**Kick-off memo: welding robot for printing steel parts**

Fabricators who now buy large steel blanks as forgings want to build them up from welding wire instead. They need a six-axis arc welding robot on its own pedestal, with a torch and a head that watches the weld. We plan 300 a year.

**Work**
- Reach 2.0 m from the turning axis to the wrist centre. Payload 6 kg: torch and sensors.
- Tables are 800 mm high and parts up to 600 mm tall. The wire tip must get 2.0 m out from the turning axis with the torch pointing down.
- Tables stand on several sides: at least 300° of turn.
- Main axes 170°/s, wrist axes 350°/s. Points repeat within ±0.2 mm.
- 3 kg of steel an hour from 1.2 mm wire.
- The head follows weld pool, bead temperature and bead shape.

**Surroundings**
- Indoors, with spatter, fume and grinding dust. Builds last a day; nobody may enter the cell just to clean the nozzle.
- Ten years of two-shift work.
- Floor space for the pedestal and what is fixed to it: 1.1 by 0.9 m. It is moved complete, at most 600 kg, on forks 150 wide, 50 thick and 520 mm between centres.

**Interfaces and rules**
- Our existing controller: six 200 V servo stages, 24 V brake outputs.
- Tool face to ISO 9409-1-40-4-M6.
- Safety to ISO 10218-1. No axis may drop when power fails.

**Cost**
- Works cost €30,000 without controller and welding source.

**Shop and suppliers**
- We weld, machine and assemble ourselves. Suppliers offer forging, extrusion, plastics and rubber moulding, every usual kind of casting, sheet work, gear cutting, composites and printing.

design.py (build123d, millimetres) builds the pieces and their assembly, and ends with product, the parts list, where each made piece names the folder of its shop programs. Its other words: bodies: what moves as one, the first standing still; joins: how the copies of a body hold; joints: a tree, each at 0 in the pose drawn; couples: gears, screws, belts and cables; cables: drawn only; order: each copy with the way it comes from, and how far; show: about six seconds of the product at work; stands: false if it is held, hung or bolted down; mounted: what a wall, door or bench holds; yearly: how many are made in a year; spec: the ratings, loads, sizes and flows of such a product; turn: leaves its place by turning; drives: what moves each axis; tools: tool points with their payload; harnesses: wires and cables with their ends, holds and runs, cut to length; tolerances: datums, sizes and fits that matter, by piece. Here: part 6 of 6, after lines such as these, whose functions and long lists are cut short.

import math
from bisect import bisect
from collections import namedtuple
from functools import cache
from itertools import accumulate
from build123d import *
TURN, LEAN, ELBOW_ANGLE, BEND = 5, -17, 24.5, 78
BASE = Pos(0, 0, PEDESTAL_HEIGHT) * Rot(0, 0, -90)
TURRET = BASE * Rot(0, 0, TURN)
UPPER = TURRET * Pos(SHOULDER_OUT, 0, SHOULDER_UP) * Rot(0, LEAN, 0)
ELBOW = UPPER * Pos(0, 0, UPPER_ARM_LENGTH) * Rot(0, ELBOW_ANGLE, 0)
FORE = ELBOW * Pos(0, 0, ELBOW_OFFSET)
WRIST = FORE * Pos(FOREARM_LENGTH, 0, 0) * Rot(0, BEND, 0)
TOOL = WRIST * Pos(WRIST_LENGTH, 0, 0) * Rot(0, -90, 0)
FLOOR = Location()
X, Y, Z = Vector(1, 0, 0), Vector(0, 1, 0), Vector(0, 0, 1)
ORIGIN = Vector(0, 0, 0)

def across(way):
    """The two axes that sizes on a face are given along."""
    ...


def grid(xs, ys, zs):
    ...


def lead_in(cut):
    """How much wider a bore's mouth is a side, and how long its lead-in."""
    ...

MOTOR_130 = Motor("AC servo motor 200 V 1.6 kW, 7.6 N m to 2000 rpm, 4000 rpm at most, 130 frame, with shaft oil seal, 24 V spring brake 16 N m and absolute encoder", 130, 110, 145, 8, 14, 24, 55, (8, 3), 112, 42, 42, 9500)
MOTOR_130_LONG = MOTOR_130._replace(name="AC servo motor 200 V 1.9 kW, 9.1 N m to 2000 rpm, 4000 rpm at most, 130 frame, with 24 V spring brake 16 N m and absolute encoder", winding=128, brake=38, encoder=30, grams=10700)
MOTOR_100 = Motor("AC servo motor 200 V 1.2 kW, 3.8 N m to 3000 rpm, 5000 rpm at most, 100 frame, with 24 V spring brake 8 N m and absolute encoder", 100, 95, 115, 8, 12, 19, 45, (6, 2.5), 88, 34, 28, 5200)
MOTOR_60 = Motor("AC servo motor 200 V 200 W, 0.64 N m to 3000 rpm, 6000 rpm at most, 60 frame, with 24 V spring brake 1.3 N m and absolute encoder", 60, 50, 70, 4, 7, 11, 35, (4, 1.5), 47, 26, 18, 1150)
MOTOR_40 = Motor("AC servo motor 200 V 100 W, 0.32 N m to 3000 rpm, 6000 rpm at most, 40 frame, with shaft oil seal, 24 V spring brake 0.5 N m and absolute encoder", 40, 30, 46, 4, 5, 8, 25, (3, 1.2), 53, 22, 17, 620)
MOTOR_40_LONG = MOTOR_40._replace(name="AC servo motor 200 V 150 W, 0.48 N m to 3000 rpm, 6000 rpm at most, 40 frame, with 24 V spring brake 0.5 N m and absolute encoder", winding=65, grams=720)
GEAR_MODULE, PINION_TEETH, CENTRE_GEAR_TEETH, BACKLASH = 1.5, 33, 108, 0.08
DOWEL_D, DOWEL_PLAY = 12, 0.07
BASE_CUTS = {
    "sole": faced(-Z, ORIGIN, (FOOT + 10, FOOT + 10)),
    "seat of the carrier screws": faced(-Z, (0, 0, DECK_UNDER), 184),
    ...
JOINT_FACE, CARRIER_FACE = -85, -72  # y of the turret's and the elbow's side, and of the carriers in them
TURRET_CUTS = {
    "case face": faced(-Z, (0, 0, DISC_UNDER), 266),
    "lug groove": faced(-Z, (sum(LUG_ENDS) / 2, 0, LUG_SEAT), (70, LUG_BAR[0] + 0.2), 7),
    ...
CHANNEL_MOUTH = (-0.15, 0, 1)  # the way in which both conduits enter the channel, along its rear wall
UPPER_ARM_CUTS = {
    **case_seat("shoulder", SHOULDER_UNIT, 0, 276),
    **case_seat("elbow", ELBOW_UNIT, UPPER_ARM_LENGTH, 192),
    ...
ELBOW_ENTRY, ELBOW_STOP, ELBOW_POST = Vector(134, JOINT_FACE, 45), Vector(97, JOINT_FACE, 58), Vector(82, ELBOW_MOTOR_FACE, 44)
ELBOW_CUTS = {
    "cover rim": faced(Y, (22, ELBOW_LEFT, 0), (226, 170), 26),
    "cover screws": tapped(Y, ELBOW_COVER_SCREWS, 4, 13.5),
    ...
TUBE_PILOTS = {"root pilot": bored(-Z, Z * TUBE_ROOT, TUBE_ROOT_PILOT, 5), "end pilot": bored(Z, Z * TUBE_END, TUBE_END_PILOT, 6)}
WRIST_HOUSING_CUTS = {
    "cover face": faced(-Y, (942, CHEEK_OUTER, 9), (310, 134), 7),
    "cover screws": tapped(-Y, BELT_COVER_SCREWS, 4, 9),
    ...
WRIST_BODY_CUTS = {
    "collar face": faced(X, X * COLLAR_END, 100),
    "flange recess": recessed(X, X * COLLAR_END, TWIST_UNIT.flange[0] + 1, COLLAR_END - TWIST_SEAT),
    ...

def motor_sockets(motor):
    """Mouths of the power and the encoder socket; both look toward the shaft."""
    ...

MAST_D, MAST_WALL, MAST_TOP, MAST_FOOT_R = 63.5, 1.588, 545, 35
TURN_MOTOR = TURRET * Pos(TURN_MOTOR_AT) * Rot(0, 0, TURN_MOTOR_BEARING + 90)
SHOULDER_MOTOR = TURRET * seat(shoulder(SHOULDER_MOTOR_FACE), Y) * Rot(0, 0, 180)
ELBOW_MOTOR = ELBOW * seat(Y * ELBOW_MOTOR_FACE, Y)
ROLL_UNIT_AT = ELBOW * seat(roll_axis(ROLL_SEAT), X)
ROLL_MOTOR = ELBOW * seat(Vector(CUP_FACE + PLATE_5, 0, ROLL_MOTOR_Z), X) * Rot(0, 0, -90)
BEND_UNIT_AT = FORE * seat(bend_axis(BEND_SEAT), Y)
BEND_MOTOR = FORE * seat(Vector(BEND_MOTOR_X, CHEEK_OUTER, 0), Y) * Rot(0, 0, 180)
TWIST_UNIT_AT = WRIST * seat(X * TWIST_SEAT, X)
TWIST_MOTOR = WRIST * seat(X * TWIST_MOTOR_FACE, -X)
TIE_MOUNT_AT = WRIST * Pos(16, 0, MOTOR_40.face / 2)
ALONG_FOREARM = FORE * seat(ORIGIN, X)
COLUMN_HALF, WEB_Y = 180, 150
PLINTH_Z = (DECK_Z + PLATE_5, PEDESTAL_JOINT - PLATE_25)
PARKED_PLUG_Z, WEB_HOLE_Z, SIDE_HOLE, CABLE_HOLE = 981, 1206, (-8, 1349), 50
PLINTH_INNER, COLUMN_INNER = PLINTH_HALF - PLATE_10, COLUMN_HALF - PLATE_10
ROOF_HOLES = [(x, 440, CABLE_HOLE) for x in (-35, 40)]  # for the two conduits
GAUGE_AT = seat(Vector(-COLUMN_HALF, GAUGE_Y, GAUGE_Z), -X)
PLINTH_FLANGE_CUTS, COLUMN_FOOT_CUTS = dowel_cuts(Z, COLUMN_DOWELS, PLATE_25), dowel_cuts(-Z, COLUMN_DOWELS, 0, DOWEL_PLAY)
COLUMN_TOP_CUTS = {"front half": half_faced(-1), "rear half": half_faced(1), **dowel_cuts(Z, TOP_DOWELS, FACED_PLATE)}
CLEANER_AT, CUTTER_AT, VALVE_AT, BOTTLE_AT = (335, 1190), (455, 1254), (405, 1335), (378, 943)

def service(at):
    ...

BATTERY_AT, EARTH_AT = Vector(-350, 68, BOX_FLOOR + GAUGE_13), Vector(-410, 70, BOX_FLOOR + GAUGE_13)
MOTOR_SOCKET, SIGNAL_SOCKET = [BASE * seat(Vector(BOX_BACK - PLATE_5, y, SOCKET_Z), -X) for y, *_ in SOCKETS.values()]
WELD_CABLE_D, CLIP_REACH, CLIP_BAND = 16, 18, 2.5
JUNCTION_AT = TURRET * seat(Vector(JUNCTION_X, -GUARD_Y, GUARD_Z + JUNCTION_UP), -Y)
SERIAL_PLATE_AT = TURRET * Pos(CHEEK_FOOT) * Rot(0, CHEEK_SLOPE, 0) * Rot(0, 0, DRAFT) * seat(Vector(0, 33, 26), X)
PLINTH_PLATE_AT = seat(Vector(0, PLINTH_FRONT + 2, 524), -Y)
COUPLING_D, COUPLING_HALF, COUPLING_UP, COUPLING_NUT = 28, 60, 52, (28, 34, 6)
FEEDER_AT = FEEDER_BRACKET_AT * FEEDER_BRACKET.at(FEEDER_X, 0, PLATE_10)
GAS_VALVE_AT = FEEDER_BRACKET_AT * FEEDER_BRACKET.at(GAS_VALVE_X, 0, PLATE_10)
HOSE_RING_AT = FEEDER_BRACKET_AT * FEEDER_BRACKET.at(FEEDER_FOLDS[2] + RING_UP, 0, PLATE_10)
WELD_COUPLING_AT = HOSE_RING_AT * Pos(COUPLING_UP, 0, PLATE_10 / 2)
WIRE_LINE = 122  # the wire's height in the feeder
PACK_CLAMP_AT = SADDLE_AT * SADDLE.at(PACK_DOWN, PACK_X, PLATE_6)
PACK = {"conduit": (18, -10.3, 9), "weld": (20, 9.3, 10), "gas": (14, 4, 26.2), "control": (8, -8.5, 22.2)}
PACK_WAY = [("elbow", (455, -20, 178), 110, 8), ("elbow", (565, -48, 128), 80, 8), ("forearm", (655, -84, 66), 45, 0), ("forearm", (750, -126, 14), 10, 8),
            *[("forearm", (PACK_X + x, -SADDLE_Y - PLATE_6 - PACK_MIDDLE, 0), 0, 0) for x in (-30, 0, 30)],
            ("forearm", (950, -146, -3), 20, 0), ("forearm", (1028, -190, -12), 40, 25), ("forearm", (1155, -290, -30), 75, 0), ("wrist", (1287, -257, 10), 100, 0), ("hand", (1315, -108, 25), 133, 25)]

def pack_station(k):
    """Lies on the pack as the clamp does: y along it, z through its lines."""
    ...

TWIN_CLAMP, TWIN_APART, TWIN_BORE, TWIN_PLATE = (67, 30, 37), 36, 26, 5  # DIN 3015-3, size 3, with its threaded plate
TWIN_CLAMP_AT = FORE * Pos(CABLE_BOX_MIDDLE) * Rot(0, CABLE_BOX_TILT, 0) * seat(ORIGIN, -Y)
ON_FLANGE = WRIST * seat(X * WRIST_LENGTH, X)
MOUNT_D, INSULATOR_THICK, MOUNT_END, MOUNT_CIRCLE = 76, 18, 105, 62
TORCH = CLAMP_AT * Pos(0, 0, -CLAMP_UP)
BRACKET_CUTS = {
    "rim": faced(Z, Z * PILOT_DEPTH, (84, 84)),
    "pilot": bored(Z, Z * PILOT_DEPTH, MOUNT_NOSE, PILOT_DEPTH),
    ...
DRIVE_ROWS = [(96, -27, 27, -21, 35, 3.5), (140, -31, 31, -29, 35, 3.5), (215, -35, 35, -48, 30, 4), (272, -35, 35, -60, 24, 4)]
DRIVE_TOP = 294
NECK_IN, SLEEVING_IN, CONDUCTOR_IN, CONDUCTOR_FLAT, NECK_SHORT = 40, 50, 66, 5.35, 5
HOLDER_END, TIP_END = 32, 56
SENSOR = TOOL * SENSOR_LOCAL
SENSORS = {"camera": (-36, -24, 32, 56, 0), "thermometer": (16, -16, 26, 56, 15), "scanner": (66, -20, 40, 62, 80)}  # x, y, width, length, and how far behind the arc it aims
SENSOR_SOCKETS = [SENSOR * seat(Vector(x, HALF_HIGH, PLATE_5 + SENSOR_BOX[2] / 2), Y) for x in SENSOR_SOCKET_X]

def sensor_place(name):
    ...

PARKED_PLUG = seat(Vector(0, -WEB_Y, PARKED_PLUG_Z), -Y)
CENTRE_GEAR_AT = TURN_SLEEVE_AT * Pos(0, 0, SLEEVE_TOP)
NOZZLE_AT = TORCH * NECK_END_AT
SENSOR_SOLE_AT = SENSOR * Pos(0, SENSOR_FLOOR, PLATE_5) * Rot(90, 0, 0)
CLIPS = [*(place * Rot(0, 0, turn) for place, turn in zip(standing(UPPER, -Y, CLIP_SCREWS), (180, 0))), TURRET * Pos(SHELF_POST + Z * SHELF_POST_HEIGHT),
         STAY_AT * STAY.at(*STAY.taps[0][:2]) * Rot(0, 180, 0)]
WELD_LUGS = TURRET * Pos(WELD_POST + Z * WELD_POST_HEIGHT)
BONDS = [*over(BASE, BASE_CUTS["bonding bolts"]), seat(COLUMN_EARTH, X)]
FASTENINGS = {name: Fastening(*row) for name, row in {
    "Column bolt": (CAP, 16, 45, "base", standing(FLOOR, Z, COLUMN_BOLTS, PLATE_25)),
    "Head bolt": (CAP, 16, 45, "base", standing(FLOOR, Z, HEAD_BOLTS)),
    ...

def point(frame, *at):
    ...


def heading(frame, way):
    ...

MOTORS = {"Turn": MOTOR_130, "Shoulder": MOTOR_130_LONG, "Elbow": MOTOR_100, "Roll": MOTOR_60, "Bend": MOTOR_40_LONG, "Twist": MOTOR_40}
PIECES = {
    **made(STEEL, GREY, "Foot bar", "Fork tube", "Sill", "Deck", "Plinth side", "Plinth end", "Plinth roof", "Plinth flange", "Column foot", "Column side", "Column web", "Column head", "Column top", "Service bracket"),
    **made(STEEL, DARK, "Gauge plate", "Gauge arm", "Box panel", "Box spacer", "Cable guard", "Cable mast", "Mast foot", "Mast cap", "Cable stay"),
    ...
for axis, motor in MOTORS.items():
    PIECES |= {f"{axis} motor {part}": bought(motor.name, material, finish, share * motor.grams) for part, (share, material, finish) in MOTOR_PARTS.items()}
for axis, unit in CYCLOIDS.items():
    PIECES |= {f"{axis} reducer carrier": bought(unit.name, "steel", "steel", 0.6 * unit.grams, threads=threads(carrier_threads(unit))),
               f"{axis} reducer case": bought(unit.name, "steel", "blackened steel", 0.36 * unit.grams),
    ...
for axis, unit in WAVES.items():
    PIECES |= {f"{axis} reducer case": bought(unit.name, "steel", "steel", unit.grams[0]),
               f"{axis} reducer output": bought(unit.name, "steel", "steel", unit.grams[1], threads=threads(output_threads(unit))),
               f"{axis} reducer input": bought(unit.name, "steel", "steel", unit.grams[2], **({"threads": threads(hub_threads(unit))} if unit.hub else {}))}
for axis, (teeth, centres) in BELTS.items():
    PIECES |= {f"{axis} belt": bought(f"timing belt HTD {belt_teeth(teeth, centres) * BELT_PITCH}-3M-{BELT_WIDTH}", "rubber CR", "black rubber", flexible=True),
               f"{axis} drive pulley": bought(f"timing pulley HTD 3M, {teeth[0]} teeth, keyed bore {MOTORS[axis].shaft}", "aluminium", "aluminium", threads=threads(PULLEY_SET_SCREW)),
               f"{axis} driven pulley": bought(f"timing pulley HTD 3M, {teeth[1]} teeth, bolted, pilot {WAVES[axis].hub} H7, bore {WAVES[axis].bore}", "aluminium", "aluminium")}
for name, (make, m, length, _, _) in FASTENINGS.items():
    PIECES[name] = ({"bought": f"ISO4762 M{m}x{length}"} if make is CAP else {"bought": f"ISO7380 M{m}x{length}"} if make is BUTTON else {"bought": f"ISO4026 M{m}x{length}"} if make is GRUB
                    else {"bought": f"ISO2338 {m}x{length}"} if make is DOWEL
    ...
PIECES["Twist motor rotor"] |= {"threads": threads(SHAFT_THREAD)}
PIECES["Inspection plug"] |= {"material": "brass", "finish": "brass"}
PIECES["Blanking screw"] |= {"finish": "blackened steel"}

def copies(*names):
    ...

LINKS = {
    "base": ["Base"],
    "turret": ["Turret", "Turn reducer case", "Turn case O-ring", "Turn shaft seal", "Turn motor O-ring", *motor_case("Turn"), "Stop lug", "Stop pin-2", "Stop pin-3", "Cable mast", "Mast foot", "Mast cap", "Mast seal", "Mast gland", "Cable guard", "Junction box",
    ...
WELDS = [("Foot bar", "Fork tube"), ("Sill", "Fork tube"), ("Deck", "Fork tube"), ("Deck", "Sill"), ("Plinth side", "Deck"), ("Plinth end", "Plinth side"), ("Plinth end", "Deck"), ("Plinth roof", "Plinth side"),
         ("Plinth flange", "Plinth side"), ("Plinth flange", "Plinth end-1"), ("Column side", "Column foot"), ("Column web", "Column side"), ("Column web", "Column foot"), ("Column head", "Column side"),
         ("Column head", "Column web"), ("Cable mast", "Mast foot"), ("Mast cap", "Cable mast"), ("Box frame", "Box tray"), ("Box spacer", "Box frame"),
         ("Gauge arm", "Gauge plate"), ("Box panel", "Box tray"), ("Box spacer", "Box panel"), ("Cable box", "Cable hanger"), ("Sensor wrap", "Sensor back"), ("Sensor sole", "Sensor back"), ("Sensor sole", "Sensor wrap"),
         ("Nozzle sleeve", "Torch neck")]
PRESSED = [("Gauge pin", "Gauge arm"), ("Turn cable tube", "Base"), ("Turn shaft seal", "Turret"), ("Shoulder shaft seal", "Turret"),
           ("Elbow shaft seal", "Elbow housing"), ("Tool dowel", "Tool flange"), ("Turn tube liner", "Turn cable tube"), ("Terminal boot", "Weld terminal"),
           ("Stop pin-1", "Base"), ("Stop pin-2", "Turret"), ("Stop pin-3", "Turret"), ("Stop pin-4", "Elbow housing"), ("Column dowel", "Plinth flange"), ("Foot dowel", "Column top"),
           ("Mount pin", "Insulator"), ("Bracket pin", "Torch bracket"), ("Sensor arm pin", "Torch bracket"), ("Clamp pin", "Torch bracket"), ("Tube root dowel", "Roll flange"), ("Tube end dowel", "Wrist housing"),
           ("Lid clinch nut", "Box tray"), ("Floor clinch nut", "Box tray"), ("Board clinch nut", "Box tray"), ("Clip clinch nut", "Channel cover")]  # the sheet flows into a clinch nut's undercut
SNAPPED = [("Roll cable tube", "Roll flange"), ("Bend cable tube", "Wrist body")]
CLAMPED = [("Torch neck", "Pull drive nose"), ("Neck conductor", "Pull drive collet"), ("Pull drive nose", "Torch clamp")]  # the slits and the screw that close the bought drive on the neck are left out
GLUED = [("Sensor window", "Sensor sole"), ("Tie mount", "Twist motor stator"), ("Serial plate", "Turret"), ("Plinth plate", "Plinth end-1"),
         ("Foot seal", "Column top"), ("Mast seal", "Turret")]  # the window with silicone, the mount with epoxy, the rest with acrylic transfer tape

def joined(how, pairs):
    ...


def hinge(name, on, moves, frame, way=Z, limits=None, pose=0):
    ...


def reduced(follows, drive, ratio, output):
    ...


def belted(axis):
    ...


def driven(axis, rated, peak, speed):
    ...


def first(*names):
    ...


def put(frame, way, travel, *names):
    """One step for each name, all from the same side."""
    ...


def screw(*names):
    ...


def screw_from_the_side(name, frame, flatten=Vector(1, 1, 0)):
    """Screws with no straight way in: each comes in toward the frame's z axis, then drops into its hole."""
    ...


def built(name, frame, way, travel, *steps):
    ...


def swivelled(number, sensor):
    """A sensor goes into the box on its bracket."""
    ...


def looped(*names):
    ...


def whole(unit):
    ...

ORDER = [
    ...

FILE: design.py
    *put(FORE, X, 20, "Centring ring"), *built("wrist housing", FORE, X, 20, first("Wrist housing"), screw("Tube end dowel")), *screw_from_the_side("Tube end screw", ALONG_FOREARM),
    *put(FORE, Y, 60, whole("Bend reducer")), *screw("Bend case screw"), *put(FORE, -Y, 20, "Bend driven pulley"), *screw("Forearm earth washer", "Bend pulley screw"),
    *put(ELBOW, Y, 13, "Elbow earth screw-2"), *put(FORE, -Y, 13, "Forearm earth screw-1"),
    *built("bend motor", FORE, -Y, 120, first(*whole("Bend motor")), put(FORE, -Y, 40, "Bend motor plate"), screw("Bend motor screw", "Bulb tie post"), put(FORE, -Y, 30, "Bend drive pulley"), screw("Bend set screw")),
    *looped("Bend belt"), *screw("Bend plate screw", "Wrist tie post"),
    *put(WRIST, Y, 30, "Wrist body"), *screw("Bend output screw"), *put(WRIST, Y, 150, "Bend cable tube"),
    *put(WRIST, -X, 120, whole("Twist motor")), *screw("Twist motor screw", "Wrist earth washer"), *put(WRIST, -X, 90, "Tie mount"), *screw("Wrist earth screw"), *put(FORE, -Y, 13, "Forearm earth screw-2"),
    *put(WRIST, X, 50, "Twist reducer input"), *screw("Twist end screw"), *put(WRIST, X, 50, whole("Twist reducer")[:2]), *screw("Twist case screw"),
    *built("tool flange", WRIST, X, 20, first("Tool flange"), put(ON_FLANGE, Z, 20, "Tool dowel")), *screw("Twist output screw"),
    *screw("Base earth washer", "Base earth screw"), *put(BASE, -X, 20, "Box gasket"),
    *built("connector box", BASE, -X, 60,
           first("Box tray"), screw("Floor clinch nut", "Board clinch nut"), screw_from_the_side("Lid clinch nut", BASE, X),
           put(BASE, -X, 30, "Box panel"), put(BASE, X, 160, "Box spacer"), put(BASE, X, 20, "Box frame"), put(BASE, -X, 30, ["Power socket", "Signal socket"]), screw("Socket screw", "Board post", "Box tie post"),
           put(BASE, Z, 150, "Encoder board"), screw("Board screw"), put(BASE, Z, 150, "Backup battery"), screw("Battery screw", "Earth washer")), *screw("Box screw", "Earth screw"),
    *(step for k, place in enumerate(BONDS) for step in put(place, Z, 17, f"Bonding washer-{k + 1}", f"Bonding bolt-{k + 1}")),
    *put(BASE, Z, 20, "Box lid gasket", "Box lid"), *screw("Box lid screw"),
    *put(ELBOW, X, 130, "Cup gasket", "Roll motor cup"), *screw("Cup screw"), *put(ELBOW, Y, 100, "Elbow cover gasket", "Elbow motor cover"), *screw("Elbow cover screw"),
    *put(ELBOW, Y, 40, "Hatch gasket", "Belt hatch"), *screw("Hatch screw"), *put(FORE, -Y, 40, "Belt cover gasket", "Belt cover"), *screw("Belt cover screw"),
    *put(WRIST, Y, 20, "Wrist lid gasket", "Wrist lid"), *screw("Wrist lid screw"), *put(WRIST, -X, 30, "Wrist cap gasket", "Wrist cap"), *screw("Wrist cap screw"),

    *built("feeder", ELBOW, Z, 60,
           first("Feeder bracket"), put(FEEDER_AT, Z, 30, "Wire feeder"), screw("Feeder screw"), put(HOSE_RING_AT, Z, 20, "Hose ring"), screw("Hose ring screw"),
           put(GAS_VALVE_AT, Z, 30, "Gas valve"), screw("Gas valve screw", "Feeder tie post"), put(HOSE_RING_AT, Z, 90, "Weld coupling"), put(HOSE_RING_AT, -Z, 70, "Coupling nut")),
    *screw("Feeder bracket screw"), *put(ELBOW, Z, 30, "Cable stay"), *screw("Stay screw"), *put(CLIPS[3], Z, 20, "Cable clip-4"), *screw("Stay clip screw"),
    *built("channel cover", UPPER, -Y, 20, first("Channel cover"), screw("Clip clinch nut")), *screw("Channel cover screw"), *put(UPPER, -Y, 20, ["Cable clip-1", "Cable clip-2"]), *screw("Clip screw"),
    *put(FORE, Z, 30, "Hose saddle"), *screw("Saddle screw"), *put(PACK_CLAMP_AT, Z, 40, "Pack clamp"), *screw("Pack clamp screw"),
    *built("hanger", FORE, -Z, 30, first("Cable hanger"), put(FORE, -Y, 20, "Cable box"), put(TWIN_CLAMP_AT, -Y, 100, "Twin clamp"), screw("Twin clamp screw")), *screw("Hanger screw"),
    *built("insulator", ON_FLANGE, Z, 20, first("Insulator"), screw("Mount pin")), *put(ON_FLANGE, Z, 20, "Insulator washer"), *screw("Insulator screw"), *put(ON_FLANGE, Z, 20, "Collision mount"), *screw("Mount screw"),
    *built("torch bracket", ON_FLANGE, Z, 20, first("Torch bracket"), screw("Bracket pin", "Sensor arm pin", "Clamp pin")), *screw("Torch bracket screw"),
    *built("sensor box", ON_FLANGE, Z, 20,
           first("Sensor back"), put(SENSOR, Z, 80, "Sensor sole", "Sensor wrap", "Sensor window"), swivelled(1, "Weld camera"), swivelled(2, "Pyrometer"), swivelled(3, "Bead profile sensor"),
           put(SENSOR, Y, 20, "Sensor socket"), put(SENSOR, -Y, 15, "Socket nut"), screw("Sensor lid post"), put(SENSOR, -Z, 20, "Sensor arm"), screw("Sensor arm screw")),
    *screw("Sensor mount screw"), *put(SENSOR, Z, 20, "Sensor lid"), *screw("Sensor lid screw", "Sensor sole screw"),
    *put(SENSOR_SOLE_AT, Z, 20, "Glass guide", "Glass frame"), *screw("Glass frame screw"), *put(SENSOR_SOLE_AT, X, 210, "Spatter glass"), *screw("Glass thumb screw"),
    *put(TORCH, X, 30, "Torch clamp-1"),
    *built("torch", TORCH, X, 60, first(*whole("Pull drive")),
           # The sleeve is welded on the straight tube, and the sleeving and the straight conductor are pushed in; the three layers are then bent as one
           built("neck", TORCH, -Z, 75, first("Torch neck"), put(NOZZLE_AT, Z, 30, "Nozzle sleeve"), [{"put": copies("Neck sleeving"), "in_place": "threaded"}], put(TORCH, Z, 250, "Neck conductor")),
           [{"put": copies("Neck liner"), "in_place": "threaded"}], put(NOZZLE_AT, Z, 80, "Spatter ring", "Tip holder", "Contact tip"),
           built("nozzle", NOZZLE_AT, Z, 80, first("Gas nozzle"), put(NOZZLE_AT, -Z, 25, "Nozzle insulator"))),
    *put(TORCH, X, 30, "Torch clamp-2"), *screw("Clamp screw"), {"put": copies("Pack tie", "Pack strap"), "in_place": "tied"},
    *built("gauge", GAUGE_AT, Z, 30, first("Gauge plate"), put(GAUGE_AT, Z, 30, "Gauge arm"), put(GAUGE_AT, -Y, 80, "Gauge pin")), *screw("Gauge screw"),
    *put(SERIAL_PLATE_AT, Z, 10, "Serial plate"), *put(PLINTH_PLATE_AT, Z, 10, "Plinth plate"), *put(PARKED_PLUG, Z, 30, "Parked plug"), *screw("Parked plug screw"),
    *put(FLOOR, X, 30, "Service bracket"), *screw("Service bracket screw"), *put(FLOOR, -Y, 30, "Torch cleaner", "Wire cutter", "Air valve", "Spatter cup"), *screw("Service unit screw"),
]


# ---- Wiring
AXES = list(MOTORS)
MOTOR_PLACES = dict(zip(AXES, (TURN_MOTOR, SHOULDER_MOTOR, ELBOW_MOTOR, ROLL_MOTOR, BEND_MOTOR, TWIST_MOTOR)))
# By motor: power plug, encoder plug, phase wire, rated amps, brake amps
MOTOR_WIRING = {MOTOR_130: ("M17 6", "M12 8", "AWG14 flex", 9.4, 0.8), MOTOR_130_LONG: ("M17 6", "M12 8", "2.5 mm2 flex", 10.5, 0.8), MOTOR_100: ("Mini-Fit 2x3", "Micro-Fit 2x4", "AWG16 flex", 6.6, 0.8),
                MOTOR_60: ("Micro-Fit 2x3", "JST GH 7", "AWG24 flex", 1.5, 0.4), MOTOR_40_LONG: ("Micro-Fit 2x3", "JST GH 7", "AWG24 flex", 1.5, 0.3),
                MOTOR_40: ("Micro-Fit 2x3", "JST GH 7", "AWG26 flex", 1.1, 0.3)}
ENCODER_AMPS = 0.08
BOND = "1.5 mm2 flex green-yellow"  # it crosses every joint, from casting to casting, beside the small motors' own earth wires


def encoder_nets(axis):
    number = AXES.index(axis) + 1
    return [f"SD{number}A", f"SD{number}B", "+5V", "GND", "VBAT", "GND", "SCREEN"]


def end(on, by, frame, at, out, **more):
    return {"on": on, "by": by, "at": point(frame, at), "out": heading(frame, out), **more}


def hold(frame, at, along, **how):
    return {**how, "at": point(frame, at), "along": heading(frame, along)}


def led(frame, *spots):
    return [point(frame, spot) for spot in spots]


def covered(cover, *via):
    return {"via": list(via), "cover": cover}


def data_pair(axis, start, start_pins, finish, finish_pins):
    """Pins: of the two cores and of the screen's drain wire."""
    a, b, *_, screen = encoder_nets(axis)
    return {"kind": "2x0.14 screened twisted torsion cable", "d": 3.5, "from": start, "to": finish,
            "cores": [[net, str(one), str(other), colour, amps] for (net, colour, amps), one, other in zip(((a, "blue", 0.03), (b, "violet", 0.03), (screen, "grey", 0)), start_pins, finish_pins)]}


def motor_ends(axis, **more):
    frame, motor = MOTOR_PLACES[axis], MOTORS[axis]
    return {f"{axis} {use}": end(f"{axis} motor brake-1", plug, frame, mouth, -Z, row=heading(frame, Y), **more) for use, plug, mouth in zip(("power", "encoder"), MOTOR_WIRING[motor], motor_sockets(motor))}


# A motor's lines at a pair of plugs: the ends for power and encoder, and how many motors lie before it on each
Plugs = namedtuple("Plugs", "power encoder on_power on_encoder", defaults=(0, 0))


def at_motor(axis):
    return Plugs(f"{axis} power", f"{axis} encoder")


def motor_wires(axis, start, finish):
    number, (_, _, size, amps, brake) = AXES.index(axis) + 1, MOTOR_WIRING[MOTORS[axis]]
    power = [(f"U{number}", f"{size} red", amps), (f"V{number}", f"{size} white", amps), (f"W{number}", f"{size} black", amps), ("PE", f"{size} green-yellow", 0),
             (f"BRAKE{number}", "AWG26 flex yellow", brake), (f"BRAKE{number}_RETURN", "AWG26 flex grey", brake)]
    encoder = zip(encoder_nets(axis)[2:], ("red", "black", "orange", "brown"), (ENCODER_AMPS, ENCODER_AMPS, 0.001, 0.001))
    return [*([net, *(f"{at.power}.{6 * at.on_power + k + 1}" for at in (start, finish)), wire, load] for k, (net, wire, load) in enumerate(power)),
            *([net, *(f"{at.encoder}.{7 * at.on_encoder + k + 3}" for at in (start, finish)), f"AWG26 flex {colour}", load] for k, (net, colour, load) in enumerate(encoder))]


def motor_lines(ways, *more):
    """Wires and screened pairs of each motor, from one pair of plugs to the next."""
    pins = lambda at: (at.encoder, [7 * at.on_encoder + pin for pin in (1, 2, 7)])
    return {"wires": [*more, *(wire for axis, way in ways.items() for wire in motor_wires(axis, *way))], "cables": [data_pair(axis, *pins(start), *pins(finish)) for axis, (start, finish) in ways.items()]}


# Forearm and wrist have harnesses of their own, with inline plugs under the elbow's cover and under the belt cover: name, plug, link, frame, place, the way to the wrist, row
INLINE = {"elbow power": ("Micro-Fit 2x6", "elbow", ELBOW, (96, 78, 0), Z, X), "elbow encoder": ("Micro-Fit 2x7", "elbow", ELBOW, (96, 90, 0), Z, X),
          "wrist power": ("Micro-Fit 2x3", "forearm", FORE, (951, -87, 35), X, Z), "wrist encoder": ("Micro-Fit 2x4", "forearm", FORE, (951, -99, 35), X, Z)}
AT_ELBOW = {axis: Plugs("elbow power", "elbow encoder", k, k) for k, axis in enumerate(AXES[4:])}
AT_WRIST = Plugs("wrist power", "wrist encoder")


def inline(place, side, mate):
    """The halves of the plugs at a place that lie toward the wrist (1) or toward the base (-1)."""
    return {name: {"by": plug, "body": link, "at": point(frame, at), "out": heading(frame, way * side), "row": heading(frame, row), "mates": f"{mate}.{name}"}
            for name, (plug, link, frame, at, way, row) in INLINE.items() if name.startswith(place)}


def on_washer(washer, screw, out, number=1):
    """A ring terminal lies between its toothed washer and the head of its screw."""
    _, m, thick, _, places = FASTENINGS[washer]
    return end(f"{screw}-{number}", f"ring M{m}", places[number - 1], Z * thick, out, row=heading(places[number - 1], Z), after=f"{screw}-{number}")


# It is drawn in from the base and tied in the elbow before that motor goes in; the later motors and the connector box are plugged as they come
BOX_ON = "Box screw-1"
ARM_HARNESS = {
    "name": "Arm", "after": "Elbow tie post-1",
    "ends": {"power": end("Box panel-1", "heavy-duty 40", MOTOR_SOCKET, -Z * 8, -Z, drawn="Power socket-1", after=BOX_ON),
             "earth": on_washer("Earth washer", "Earth screw", -Y), "base earth": on_washer("Base earth washer", "Base earth screw", -X),
             "elbow earth": on_washer("Elbow earth washer", "Elbow earth screw", (1, -0.6, 0)),
             **{f"{axis} board": {"board": "Encoder board-1", "ref": f"J{k + 1}", "keyed": "stepped lengths and numbered sleeves", "after": BOX_ON} for k, axis in enumerate(AXES)},
             **motor_ends("Turn"), **motor_ends("Shoulder"), **motor_ends("Elbow", after="Elbow motor screw-1"), **motor_ends("Roll", after="Roll plate screw-1"), **inline("elbow", -1, "Forearm")},
    "holds": {"box": hold(BASE, (-307, 5, 87), X, tie="Box tie post-1", after=BOX_ON),
              "deck": hold(BASE, (-84, -3, 62), X, tie="Deck tie post-1"),
              "mast": hold(TURRET, (0, 0, MAST_TOP + 2), Z, by="Mast gland-1", after="Mast gland-1"),
              "dome": hold(TURRET, (-58, -75, 322), (0.1, -0.75, -0.65), tie="Turret tie post-1"),
              "turn fork": hold(TURRET, (-140, -25, 305), (0, 1, 0.2)),
              "shoulder fork": hold(TURRET, (30, 130, 440), (0.3, 0.5, -0.8)),
              "guard": hold(TURRET, (66, -189.3, 290), X, tie="Cable guard-1"),
              "arm foot": hold(UPPER, (-84, -175, 262), CHANNEL_MOUTH, tie="Arm tie post-1"),
              "arm head": hold(UPPER, (-67, -175, 665), (0.25, 0, 1), tie="Arm tie post-2"),
              "gland": hold(ELBOW, ELBOW_ENTRY - Y * 2, Y, by="Conduit gland-1"),
              "elbow": hold(ELBOW, (94, 5, 42), (-0.3, 1, 0), tie="Elbow tie post-1"),
              "roll fork": hold(ELBOW, (172, 0, -44), X)},
    "runs": [["power", 150, "box"], ["earth", 165, *led(BASE, (-395, 25, 62)), "box"], ["base earth", 160, *led(BASE, (-318, 60, 105), (-360, 35, 100)), "box"],
             *[[f"{axis} board", length, "box"] for axis, length in zip(AXES, (66, 66, 72, 85, 98, 115))],
             covered("braid", "box", 226, "deck", 560, *led(BASE, (-14, 0, 92), (0, 0, 190), (0, 0, 300), (0, 0, 450)), "mast"),
             covered("sleeve", "mast", 430, *led(TURRET, (-35, -5, 610), (-95, -20, 560), (-85, -35, 420)), "dome"),
             covered("sleeve", "dome", 185, *led(TURRET, (-70, -110, 295), (-125, -90, 295)), "turn fork"), covered("sleeve", "turn fork", 71, "Turn power"), covered("sleeve", "turn fork", 100, "Turn encoder"),
             covered("sleeve", "mast", 265, *led(TURRET, (8, 35, 595), (18, 85, 545)), "shoulder fork"),
             covered("sleeve", "shoulder fork", 255, *led(TURRET, (45, 110, 370), (58, 45, 400)), "Shoulder power"), covered("sleeve", "shoulder fork", 205, *led(TURRET, (55, 115, 370), (72, 65, 395)), "Shoulder encoder"),
             covered("conduit 17", "dome", 210, *led(TURRET, (-40, -150, 292)), "guard", 530, *led(TURRET, (160, -200, 350), (105, -200, 480)), "arm foot",
                     407, *led(UPPER, (-86, -175, 460)), "arm head", 610, *led(UPPER, (-48, -235, 770)), *led(ELBOW, (50, -310, 0), (130, -220, 39)), "gland"),
             ["gland", 110, "elbow"], ["elbow", 130, *led(ELBOW, (88, 42, 20), (72, 30, -10)), "Elbow power"], ["elbow", 80, "Elbow encoder"],
             ["elbow", 140, *led(ELBOW, (98, 45, 10), (96, 58, -30)), "elbow power"], ["elbow", 170, *led(ELBOW, (102, 45, 5), (100, 66, -42)), "elbow encoder"],
             ["elbow", 130, *led(ELBOW, (108, 24, 10), (124, -5, -10)), "elbow earth"],
             covered("sleeve", "elbow", 185, *led(ELBOW, (100, 34, 15), (112, 8, -42)), "roll fork"), ["roll fork", 43, "Roll power"], ["roll fork", 47, "Roll encoder"]],
    **motor_lines({axis: (Plugs("power", f"{axis} board", k), AT_ELBOW.get(axis, at_motor(axis))) for k, axis in enumerate(AXES)},
                  ["PE", "power.37", "earth.1", "2.5 mm2 green-yellow"], ["PE", "power.38", "base earth.1", "2.5 mm2 green-yellow"], ["PE", "power.39", "elbow earth.1", BOND]),
}
# It is drawn through the forearm before the bend motor goes in, and plugged and tied to that motor outside the window
FOREARM_HARNESS = {
    "name": "Forearm", "after": "Bend pulley screw-1",
    "ends": {**inline("elbow", 1, "Arm"), **motor_ends("Bend", after="Bulb tie post-1"), **inline("wrist", -1, "Wrist"),
             "elbow earth": on_washer("Elbow earth washer", "Elbow earth screw", X, 2), "forearm earth": on_washer("Forearm earth washer", "Forearm earth screw", (-1, -0.3, 0))},
    "holds": {"elbow": hold(ELBOW, (77, 54, 52), (-0.25, -1, 0.3), tie="Elbow tie post-1"),
              "bend fork": hold(FORE, (765, -14, 10), (1, -0.35, 0.1)),
              "bulb": hold(FORE, (828, -32, 26), X, tie="Bulb tie post-1", after="Bulb tie post-1"),
              "cheek": hold(FORE, (910, -93, 36.5), X, tie="Wrist tie post-1", after="Wrist tie post-1")},
    "runs": [["elbow power", 60, "elbow"], ["elbow encoder", 66, "elbow"], ["elbow earth", 115, *led(ELBOW, (54, 40, 108), (62, 32, 80)), "elbow"], ["bulb", 90, *led(FORE, (858, -62, 40)), "forearm earth"],
             covered("sleeve", "elbow", 830, *led(ELBOW, (66, 20, 72), (64, 4, 110), (95, 0, 130)), *led(FORE, (180, 0, 0), (480, 0, 0), (720, -3, 5)), "bend fork", 71, "bulb"),
             ["bend fork", 100, *led(FORE, (812, -46, 8)), "Bend power"], ["bend fork", 105, *led(FORE, (812, -44, -5)), "Bend encoder"],
             covered("sleeve", "bulb", 115, *led(FORE, (858, -60, 34), (878, -88, 35)), "cheek"), ["cheek", 35, "wrist power"], ["cheek", 34, "wrist encoder"]],
    **motor_lines({"Bend": (AT_ELBOW["Bend"], at_motor("Bend")), "Twist": (AT_ELBOW["Twist"], AT_WRIST)}, ["PE", "elbow earth.1", "forearm earth.1", BOND]),
}
# It is tied with axis 5 in the middle of its range, so that it twists 120 degrees each way. The encoder's screened pair is a thin one here, which bears that twist
WRIST_HARNESS = {
    "name": "Wrist", "after": "Tie mount-1",
    "ends": {**inline("wrist", 1, "Forearm"), **motor_ends("Twist"),
             "forearm earth": on_washer("Forearm earth washer", "Forearm earth screw", X, 2), "wrist earth": on_washer("Wrist earth washer", "Wrist earth screw", (1, -0.5, 0))},
    "holds": {"cheek": hold(FORE, (992, -95, 37.5), X, tie="Wrist tie post-2"), "tower": hold(TIE_MOUNT_AT, Z * 6.5, Y, tie="Tie mount-1")},
    "runs": [["wrist power", 36, "cheek"], ["wrist encoder", 35, "cheek"], ["forearm earth", 49, "cheek"], ["tower", 135, *led(WRIST, (22, 27, 0), (5, 18, -26), (-30, 20, -24)), "wrist earth"],
             ["cheek", 200, *led(FORE, (1012, -108, 27), (1030, -117, 8), (1040, -98, 0), (1040, -45, 0)), *led(WRIST, (5, -25, 12)), "tower"],
             ["tower", 65, *led(WRIST, (18, 26, 12)), "Twist power"], ["tower", 55, *led(WRIST, (12, 24, 18)), "Twist encoder"]],
    "wires": [*motor_wires("Twist", AT_WRIST, at_motor("Twist")), ["PE", "forearm earth.1", "wrist earth.1", BOND]],
    "cables": [{**data_pair("Twist", "wrist encoder", (1, 2, 7), "Twist encoder", (1, 2, 7)), "kind": "2x0.08 screened twisted torsion cable", "d": 2.6}],
}
DATA_INLETS = ("J7", "J10")  # three pairs each
SIGNAL_HARNESS = {
    "name": "Signal inlet", "after": BOX_ON,
    "ends": {"signal": end("Box panel-1", "heavy-duty 24", SIGNAL_SOCKET, -Z * 8, -Z, drawn="Signal socket-1"), "supply": {"board": "Encoder board-1", "ref": "J8"},
             **{f"data {k + 1}": {"board": "Encoder board-1", "ref": ref, "keyed": "stepped lengths and numbered sleeves"} for k, ref in enumerate(DATA_INLETS)}},
    "runs": [["signal", 115, "data 1"], ["signal", 100, "data 2"], ["signal", 185, *led(BASE, (-350, -10, 118)), "supply"]],
    "wires": [["+5V_IN", "signal.19", "supply.1", "AWG22 red", 0.5], ["GND", "signal.20", "supply.2", "AWG22 black", 0.5], ["GND", "signal.21", "supply.3", "AWG22 black", 0]],
    "cables": [data_pair(axis, "signal", [3 * k + pin for pin in (1, 2, 3)], f"data {k // 3 + 1}", [k % 3 * 3 + pin for pin in (1, 2, 3)]) for k, axis in enumerate(AXES)],
}
BATTERY_LEAD = {
    "name": "Battery lead", "after": BOX_ON,
    "ends": {"cells": end("Backup battery-1", "lead", BASE, BATTERY_AT + Vector(20, 0, 19), Z, row=heading(BASE, X), pitch=2), "board": {"board": "Encoder board-1", "ref": "J9"}},
    "runs": [covered("twisted", "cells", 172, *led(BASE, (-299, 30, 60), (-303, -30, 62)), "board")],
    "wires": [["CELL", "cells.1", "board.1", "AWG24 red", 0.01], ["GND", "cells.2", "board.2", "AWG24 black", 0.01]],
}
BONDING_LEAD = {
    "name": "Bonding lead", "after": "Bonding washer-1",
    "ends": {"base": on_washer("Bonding washer", "Bonding bolt", (0.3, 1, 0)), "column": on_washer("Bonding washer", "Bonding bolt", Y, 3)},
    "runs": [["base", 150, [215, 118, 1470], "column"]],
    "wires": [["PE", "base.1", "column.1", "16 mm2 flex green-yellow"]],
}
# It is bolted to its terminal before the arm is hung over that, and clipped along the arm last
WELD_HARNESS = {
    "name": "Welding current", "after": "Weld terminal screw-1",
    "ends": {"post": end("Weld terminal-1", "ring M8", WELD_LUGS, ORIGIN, -Y, row=heading(TURRET, Z), mm2=95),
             "coupling": end("Weld coupling-1", "screw", WELD_COUPLING_AT, Z * COUPLING_HALF, Z, after="Feeder bracket screw-1")},
    "holds": {f"clip {k + 1}": hold(place, (-CLIP_REACH, 0, WELD_CABLE_D / 2 + CLIP_BAND), Y, by=f"Cable clip-{k + 1}", after=screwed)
              for k, (place, screwed) in enumerate(zip(CLIPS, ("Clip screw-1", "Clip screw-2", "Shelf clip screw-1", "Stay clip screw-1")))},
    "runs": [["post", 55, "clip 3", 640, *led(TURRET, (118, -255, 295), (90, -285, 375), (46, -275, 475), (28, -235, 585)), "clip 1", 466, "clip 2",
              790, *led(ELBOW, (-95, -225, 35), (-110, -205, 205), (-35, -185, 325), (70, -170, 372), (132, -122, 384)), "clip 4", 103, "coupling"]],
    "wires": [["WELD+", "post.1", "coupling.1", "95 mm2 flex black", 160]],
}


def control_cable(kind, d, finish, first_pin, *cores):
    """From the junction box; the screen takes the last pin."""
    return {"kind": kind, "d": d, "from": "junction", "to": finish, "cores": [[net, str(first_pin + k), str(k + 1), colour, amps] for k, (net, colour, amps) in enumerate([*cores, ("SCREEN", "grey", 0)])]}


PROCESS_HARNESS = {
    "name": "Feeder and gas", "after": "Feeder bracket screw-1",
    "ends": {"junction": end("Junction box-1", "mould", JUNCTION_AT, (22, 10, 18), (1, 0.5, 0)),
             "feeder": end("Wire feeder-1", "M17 7", FEEDER_AT, (62, -15, 70), X),
             "torch": end("Wire feeder-1", "M17 9", FEEDER_AT, (62, 15, 70), X),
             "coil": end("Gas valve-1", "M8 3", GAS_VALVE_AT, (0, 15, 50), Y),
             "gas": end("Gas valve-1", "fitting", GAS_VALVE_AT, (0, 18, 22), Y)},
    "holds": {"arm foot": hold(UPPER, (-51, -175, 262), CHANNEL_MOUTH, tie="Arm tie post-1"), "arm head": hold(UPPER, (-35, -175, 665), (0.15, 0, 1), tie="Arm tie post-2"),
              "bracket": hold(ELBOW, (151, -22, 264), (0, 1, -0.3), tie="Feeder tie post-1")},
    "runs": [covered("conduit 17", "junction", 650, *led(TURRET, (40, -235, 400), (140, -225, 480), (100, -185, 600)), "arm foot", 408, *led(UPPER, (-62, -175, 460)), "arm head",
                     740, *led(ELBOW, (-35, -205, 0), (-60, -235, 102), (-41, -225, 209), (30, -160, 274), (115, -100, 282)), "bracket"),
             ["bracket", 255, *led(ELBOW, (118, 18, 262), (30, 0, 255)), "feeder"], ["bracket", 270, *led(ELBOW, (122, 32, 264), (30, 25, 255)), "torch"],
             ["bracket", 185, *led(ELBOW, (180, 75, 266)), "coil"], ["bracket", 165, *led(ELBOW, (180, 58, 248)), "gas"]],
    "cables": [control_cable("6x0.34 screened robot cable", 6.5, "feeder", 1, ("FEED+", "red", 2.4), ("FEED-", "black", 2.4), ("TACHO_5V", "brown", 0.05), ("TACHO_0V", "white", 0.05), ("TACHO_A", "green", 0.01), ("TACHO_B", "yellow", 0.01)),
               control_cable("8x0.34 screened robot cable", 7.3, "torch", 8, ("PULL+", "red", 1.7), ("PULL-", "black", 1.7), ("PULL_5V", "brown", 0.05), ("PULL_0V", "white", 0.05), ("PULL_A", "green", 0.01), ("PULL_B", "yellow", 0.01),
                             ("STOP_OUT", "pink", 0.05), ("STOP_BACK", "blue", 0.05)),
               {"kind": "2x0.25 robot cable", "d": 4, "from": "junction", "to": "coil", "cores": [["GAS_24V", "17", "1", "brown", 0.25], ["GAS_0V", "18", "3", "blue", 0.25]]},
               {"kind": "PU hose 6x4", "d": 6, "from": "junction", "to": "gas"}],
}


def single_line(name, kind, d, start, finish, length, *spots, after="Service unit screw-1"):
    return {"name": name, "after": after, "ends": {"a": start, "b": finish}, "runs": [["a", length, *spots, "b"]],
            "cables": [{"kind": kind, "d": d, "from": "a", "to": "b"}]}


SENSOR_LINES = [single_line(f"{name} lead", "M8 patch cable, 24 V and data", 3.5, end(f"Sensor socket-{socket + 1}", "mould", SENSOR_SOCKETS[socket], (dx, 0, -12), -Z),
                            end(f"{name}-1", "M8 6", sensor_place(kind), (0, SENSORS[kind][3] / 2, -6), Y), length, after="Sensor lid post-1")
                for name, kind, socket, dx, length in (("Weld camera", "camera", 0, -4, 100), ("Pyrometer", "thermometer", 0, 4, 48), ("Bead profile sensor", "scanner", 1, 0, 46))]
COLLISION_LEAD = single_line("Collision switch lead", "M8 patch cable, two contacts of the stop circuit", 3.5,
                             end("Collision mount-1", "mould", TOOL, (MOUNT_D / 2, 0, -70), X), end("Pull drive-1", "M8 4", TORCH, (DRIVE_ROWS[2][3], 0, DRIVE_ROWS[2][0]), (-1, 0, -0.23)), 115)
FIXTURE_LINES = [single_line(f"Fixture line {k + 1}", "PU hose 16x11 black", 16, {"by": "open", "at": [x / 3.4, -60, WEB_HOLE_Z + dz + 8], "out": [0, -1, 0]},
                             end("Parked plug-1", "fitting", PARKED_PLUG, (x, 12, 14), (x / 150, 1, 0.1)), length, [x / 2.5, -WEB_Y - 40, WEB_HOLE_Z - 50 + dz])
                 for k, (x, dz, length) in enumerate(((-32, -6, 335), (0, 10, 350), (32, -6, 335)))]
SERVICE_LINES = [single_line("Service air", "PU hose 6x4 black", 6, {"by": "open", "at": [COLUMN_INNER - 40, -14, 1352], "out": [1, 0, 0]}, end("Air valve-1", "fitting", service(VALVE_AT), (-18, 17, 8), -X), 262),
                 single_line("Air valve lead", "M8 patch cable, 24 V", 3.5, {"by": "open", "at": [COLUMN_INNER - 40, -8, 1362], "out": [1, 0, 0]}, end("Air valve-1", "M8 3", service(VALVE_AT), (-18, 4, 7), -X), 240),
                 single_line("Reamer air", "PU hose 6x4 black", 6, end("Air valve-1", "fitting", service(VALVE_AT), (6, -70, 28), -Y), end("Torch cleaner-1", "fitting", service(CLEANER_AT), (30, -12, 32), X), 115),
                 single_line("Cutter air", "PU hose 6x4 black", 6, end("Torch cleaner-1", "fitting", service(CLEANER_AT), (26, -95, 32), X), end("Wire cutter-1", "fitting", service(CUTTER_AT), (-15, -149, 40), -X), 83)]


def hose(d, finish, *stations):
    """A drawn line through (link, frame, point, ...); at each point it heads for its neighbours."""
    stops = [(link, (frame * Pos(spot)).position) for link, frame, *spots in stations for spot in spots]
    ways = [stops[min(k + 1, len(stops) - 1)][1] - stops[max(k - 1, 0)][1] for k in range(len(stops))]
    return {"d": d, "finish": finish, "through": [[link, point(FLOOR, at), heading(FLOOR, way)] for (link, at), way in zip(stops, ways)]}


def from_plinth(hole):
    x, y, _ = ROOF_HOLES[hole]
    return "base", FLOOR, (x, y, PLINTH_Z[1] - 80), (x, y, PLINTH_Z[1] + 80), (x, y, PLINTH_Z[1] + 240)


def packed(line, start, port):
    """A line of the torch's pack, from the elbow through the straps and the clamp to its port on top of the pull drive."""
    d, over, off = PACK[line]
    gathered = [[link, point(pack_station(k), over, 0, off), heading(pack_station(k), Y)] for k, (link, *_) in enumerate(PACK_WAY)]
    free = hose(d, "black rubber", *start, ("elbow", FLOOR, gathered[0][1]))["through"][:-1]
    return {"d": d, "finish": "black rubber", "through": [*free, *gathered, ["hand", point(TORCH, *port, DRIVE_TOP), heading(TORCH, -Z)]]}


def in_twin_clamp(side):
    return "forearm", TWIN_CLAMP_AT, *grid([side * TWIN_APART / 2], (68, 0, -84), [TWIN_CLAMP[2] / 2])


# The cell's lead-ins, the wire conduits and the ready-made hose packs of torch and sensor head. A line that joins or leaves a pack
# ends where it meets it. The torch's weld lead is 1465 long: wrapped round the arm, it needs 790 from its coupling to the clamp at 190 degrees of roll,
# and 670 from there to the torch at 180 degrees of twist. With the packs on, the controller keeps the twist to that half turn each way
HOSES = [
    hose(11, "#8ed32a plastic", ("base", FLOOR, (-1153, 700, 2797), (-930, 620, 2637), (-656, 520, 2608), (-354, 450, 2767)), ("elbow", FEEDER_AT, (-235, -85, 95), (-170, -8, WIRE_LINE), (-120, 0, WIRE_LINE))),
    hose(40, "black rubber", from_plinth(0), ("base", BASE, (-480, -17, -140), (-580, -8, 50), (-510, -50, 254)), ("turret", TURRET, (-230, -125, 338), (-140, -146, 318))),
    hose(34, "#77797b plastic", from_plinth(1), ("base", BASE, (-490, 45, -140), (-578, 42, 60), (-560, 27, 235), (-400, -38, 312)), ("turret", TURRET, (-200, -175, 328), (-120, -224, 334))),
    hose(WELD_CABLE_D, "black rubber", ("turret", TURRET, (-140, -146, 318), (-100, -158, 292), (-60, -168, 260), (10, -160, 252), (70, -140, 252), (110, -122, 264))),
    packed("conduit", [("elbow", FEEDER_AT, (96, 0, WIRE_LINE), (150, 0, WIRE_LINE + 8)), ("elbow", ELBOW, (130, 0, 340), (265, 0, 358), (370, -18, 342))], (-2, -4)),
    packed("weld", [("elbow", WELD_COUPLING_AT, (0, 0, -COUPLING_HALF)), ("elbow", ELBOW, (378, -2, 386))], (-12, 16)),
    packed("gas", [("elbow", GAS_VALVE_AT, (28, 0, 20), (45, -36, 30)), ("elbow", ELBOW, (360, -12, 312))], (-40, 8)),
    # The torch's control lead: the pull drive's motor and encoder, and the collision switch
    packed("control", [("elbow", FEEDER_AT, (40, 14, 152), (58, 16, 190)), ("elbow", ELBOW, (-10, 20, 342), (130, 18, 344), (265, 14, 344), (370, -16, 322))], (-40, -14)),
    *[hose(8, finish, ("elbow", FEEDER_AT, (40, y, 152), (55, y, 195)), ("elbow", ELBOW, (-30, y - 10, 352 + up), (110, y, 374 + up), (265, y / 2, 372 + up), (380, y - 12, 358 + up), (450, y - 18, 320 + up)))
      for finish, y, up in (("#c9d860 plastic", -16, 6), ("#1f4fa8 plastic", -28, -4))],
    hose(26, "black rubber", ("turret", JUNCTION_AT, (0, 32, 18)), ("turret", TURRET, (-60, -215, 430)),
         ("upper arm", UPPER, (-12, -180, 170), (-24, -177, 262), (-36, -176, 430), (-9, -177, 665), (0, -186, 750)), ("elbow", ELBOW, (45, -195, 70), (143, -170, 177), (290, -120, 253), (443, -80, 280)),
         ("forearm", FORE, (540, -82, 110), (680, -122, 14), (778, -108, -52)), in_twin_clamp(1), ("forearm", FORE, (798, -105, -360), (859, -120, -307), (955, -125, -149), (1068, -110, -73)),
         ("hand", SENSOR_SOCKETS[0], (-45, -2, 120), (-3, 0, 55), (0, 0, 14))),
    hose(26, "black rubber", ("forearm", FORE, (756, -104, -45)), in_twin_clamp(-1), ("forearm", FORE, (778, -120, -382), (885, -140, -321), (1054, -135, -140), (1163, -112, -111)),
         ("hand", SENSOR_SOCKETS[1], (-15, -2, 100), (2, 0, 50), (0, 0, 14))),
]


def on_skin(cut, spot=0):
    return point(FLOOR, cut.spots[spot] - cut.way * cut.depth / 2 + across(cut.way)[0] * cut.size / 2)


def dowel_holes(cut):
    return [{"at": on_skin(cut, k), "size": "H7", "position": 0.05} for k in range(len(cut.spots))]


def seats(cuts, main, position=0.05):
    """The seats of a casting are H7, but for those drawn with play; the datums are the main seat and the face round it."""
    first = cuts[main]
    return {"general": "ISO 2768-mK", "datums": [point(FLOOR, first.spots[0] + across(first.way)[0] * (first.size / 2 + lead_in(first)[0] + 0.5)), on_skin(first)],
            "features": [*({"at": on_skin(cut, k), "size": [-0.06, 0.06] if cut.size % 1 else "H7", "position": position, "ra": 1.6} for cut in cuts.values() if "bore" in cut.kind for k in range(len(cut.spots))),
                         *(dowel_holes(cuts["dowels"]) if "dowels" in cuts else [])]}


def dowelled(cuts):
    dowels = cuts["dowels"]
    return {"general": "ISO 2768-mK", "datums": [point(FLOOR, dowels.spots[0] - Y * DOWEL_D), on_skin(dowels)], "features": dowel_holes(dowels)}


product = {
    "name": "Six-axis WAAM welding robot arm on a pedestal",
    "yearly": 300,
    "pieces": PIECES,
    "bodies": {link: copies(*names, *(name for name, fastening in FASTENINGS.items() if fastening.link == link)) for link, names in LINKS.items()},

    "joins": [*joined("weld", WELDS), *joined("press", PRESSED), *joined("snap", SNAPPED), *joined("clamp", CLAMPED), *joined("glue", GLUED), *joined("crimp", [("Gas nozzle", "Nozzle insulator")])],
    # The ranges are the bare arm's; the controller keeps the tool and the dress off the pedestal and the other links
    "joints": [
        hinge("turn", "base", "turret", TURRET, Z, (-170, 170), TURN),
        hinge("shoulder", "turret", "upper arm", UPPER * Pos(0, JOINT_FACE, 0), Y, (-90, 155), LEAN),
        hinge("elbow", "upper arm", "elbow", ELBOW * Pos(0, JOINT_FACE, 0), Y, (-180, 85), ELBOW_ANGLE),
        hinge("roll", "elbow", "forearm", ROLL_UNIT_AT, Z, (-190, 190)),
        hinge("bend", "forearm", "wrist", BEND_UNIT_AT, Z, (-130, 110), BEND),  # this torch, untwisted, meets the wrist housing at -102
        hinge("twist", "wrist", "hand", TWIST_UNIT_AT, Z, (-400, 400)),
        hinge("turn input", "turret", "turn input", CENTRE_GEAR_AT),
        hinge("turn rotor", "turret", "turn rotor", TURN_MOTOR),
        hinge("shoulder rotor", "turret", "shoulder rotor", SHOULDER_MOTOR),
        hinge("elbow rotor", "elbow", "elbow rotor", ELBOW_MOTOR),
        hinge("roll input", "elbow", "roll input", ROLL_UNIT_AT),
        hinge("roll rotor", "elbow", "roll rotor", ROLL_MOTOR),
        hinge("bend input", "forearm", "bend input", BEND_UNIT_AT),
        hinge("bend rotor", "forearm", "bend rotor", BEND_MOTOR),
        hinge("twist rotor", "wrist", "twist rotor", TWIST_MOTOR, -Z),
    ],
    "couples": [
        reduced("turn input", "turn", -36.75, "carrier"),
        {"follows": "turn rotor", "drive": "turn input", "ratio": -CENTRE_GEAR_TEETH / PINION_TEETH, "between": copies("Turn pinion", "Centre gear")},
        reduced("shoulder rotor", "shoulder", -120, "case"),
        reduced("elbow rotor", "elbow", 120, "carrier"),
        reduced("roll input", "roll", -50, "output"), belted("Roll"),
        reduced("bend input", "bend", -80, "output"), belted("Bend"),
        reduced("twist rotor", "twist", -50, "output"),
    ],
    # Rated: motor times ratio, at 0.8 through the cycloids and 0.7 through the strain waves. Peak: the controller's limit, within what the reducer bears.
    # The rated torque holds up to the motor's rated speed (100 degrees a second on turn and shoulder) and falls beyond it.
    # At the top speeds the motors run at 3910, 3940, 4100, 5310, 5670 and 5240 rpm.
    "drives": [driven("Turn", 730, 1800, 195), driven("Shoulder", 870, 2200, 197), driven("Elbow", 365, 900, 205),
               driven("Roll", 33, 95, 425), driven("Bend", 26, 43, 425), driven("Twist", 11, 33, 629)],
    "tools": [{"on": "Tool flange-1", "at": point(TOOL, ORIGIN), "payload_kg": 6}],
    "harnesses": [ARM_HARNESS, FOREARM_HARNESS, WRIST_HARNESS, SIGNAL_HARNESS, BATTERY_LEAD, BONDING_LEAD, WELD_HARNESS, PROCESS_HARNESS, *SENSOR_LINES, COLLISION_LEAD, *FIXTURE_LINES, *SERVICE_LINES],
    # Supplies. The controller stands in a cabinet of its own; its stop circuit opens the contactors ahead of the servo stages and drops the brakes.
    #   200 V three-phase, six servo stages, through the power socket: turn 9.4 A (28 A peak), shoulder 10.5 A (32), elbow 6.6 A (20), roll and bend 1.5 A (4.6), twist 1.1 A (3.3).
    #   24 V 3.4 A, six brake outputs, through the power socket: a pair to each motor's brake.
    #   Protective earth, through the power socket: to each motor, the box and the base; a bonding lead goes on to the column, and one of 1.5 mm2 to elbow housing, wrist housing and wrist body.
    #   5 V 0.5 A and six RS-485 inputs, through the signal socket and the encoder board (1.1 A fuse): a screened pair and four wires to each encoder; the screens meet the box at a post of the board.
    #   3.6 V under 1 mA from the backup cells, through the encoder board: keeps the six encoders' turns.
    #   Welding current 220 A in the arc, 160 A over a build with its pauses (350 A peak), from the inverter: weld terminal, weld cable, coupling, torch hose pack, contact tip; it returns through the work.
    #   42 V 2.4 A feeder drive, 24 V 0.25 A gas valve: junction box, feeder and gas harness.
    #   24 V 1.7 A pull drive, and the collision switch (in the stop circuit): junction box, feeder and gas harness, the feeder's through socket, the torch's control lead, then the switch's own lead.
    #   24 V 0.13 A air valve of the torch cleaner: from the cell, through the column.
    #   24 V 0.5 A and data for camera, pyrometer and profile sensor: junction box, sensor hose pack, patch leads.
    "cables": HOSES,
    "tolerances": {"Base": seats(BASE_CUTS, "carrier seat", 0.06), "Turret": seats(TURRET_CUTS, "case seat", 0.1), "Upper arm": seats(UPPER_ARM_CUTS, "shoulder case seat", 0.15),
                   "Elbow housing": seats(ELBOW_CUTS, "carrier seat"), "Forearm tube": seats(TUBE_PILOTS, "root pilot", 0.1),
                   "Wrist housing": seats(WRIST_HOUSING_CUTS, "pilot"), "Wrist body": seats(WRIST_BODY_CUTS, "output seat"), "Torch bracket": seats(BRACKET_CUTS, "pilot"),
                   "Plinth flange": dowelled(PLINTH_FLANGE_CUTS), "Column foot": dowelled(COLUMN_FOOT_CUTS), "Column top": dowelled(COLUMN_TOP_CUTS),
                   "together": [["Torch bracket", "Sensor arm"]]},
    "order": ORDER,
    "show": [
        {"move": {"turn": 14, "shoulder": 72, "elbow": -18, "bend": -54}, "seconds": 1.3},
        {"move": {"turn": 34, "shoulder": 74, "elbow": -22, "roll": 14, "bend": -52, "twist": 35}, "seconds": 1.1, "steady": True},
        {"move": {"turn": 14, "shoulder": 71, "elbow": -18, "roll": -14, "bend": -53, "twist": -35}, "seconds": 1.1, "steady": True},
        {"move": {"turn": -55, "shoulder": 30, "elbow": 10, "roll": -35, "bend": -122, "twist": 20}, "seconds": 1.6},
        {"move": {"turn": 0, "shoulder": 0, "elbow": 0, "roll": 0, "bend": 0, "twist": 0}, "seconds": 1.2},
    ],
    "stands": False,
    "mounted": copies("Foot bar", "Floor anchor"),  # the anchors are bonded 125 deep in the concrete
    # dress (17 kg) and pedestal (298 kg) are estimates.
    "spec": {"grams": 532000,
             # Only the torch's own passage is listed; the solenoid valve at the elbow opens and shuts it
             "flows": [{"of": "argon", "bar": 0.1, "in": point(TORCH, Z * (CONDUCTOR_IN - 3)), "out": point(NOZZLE_AT, (6, 0, TIP_END - 1)), "bore": 0.5}]},
}
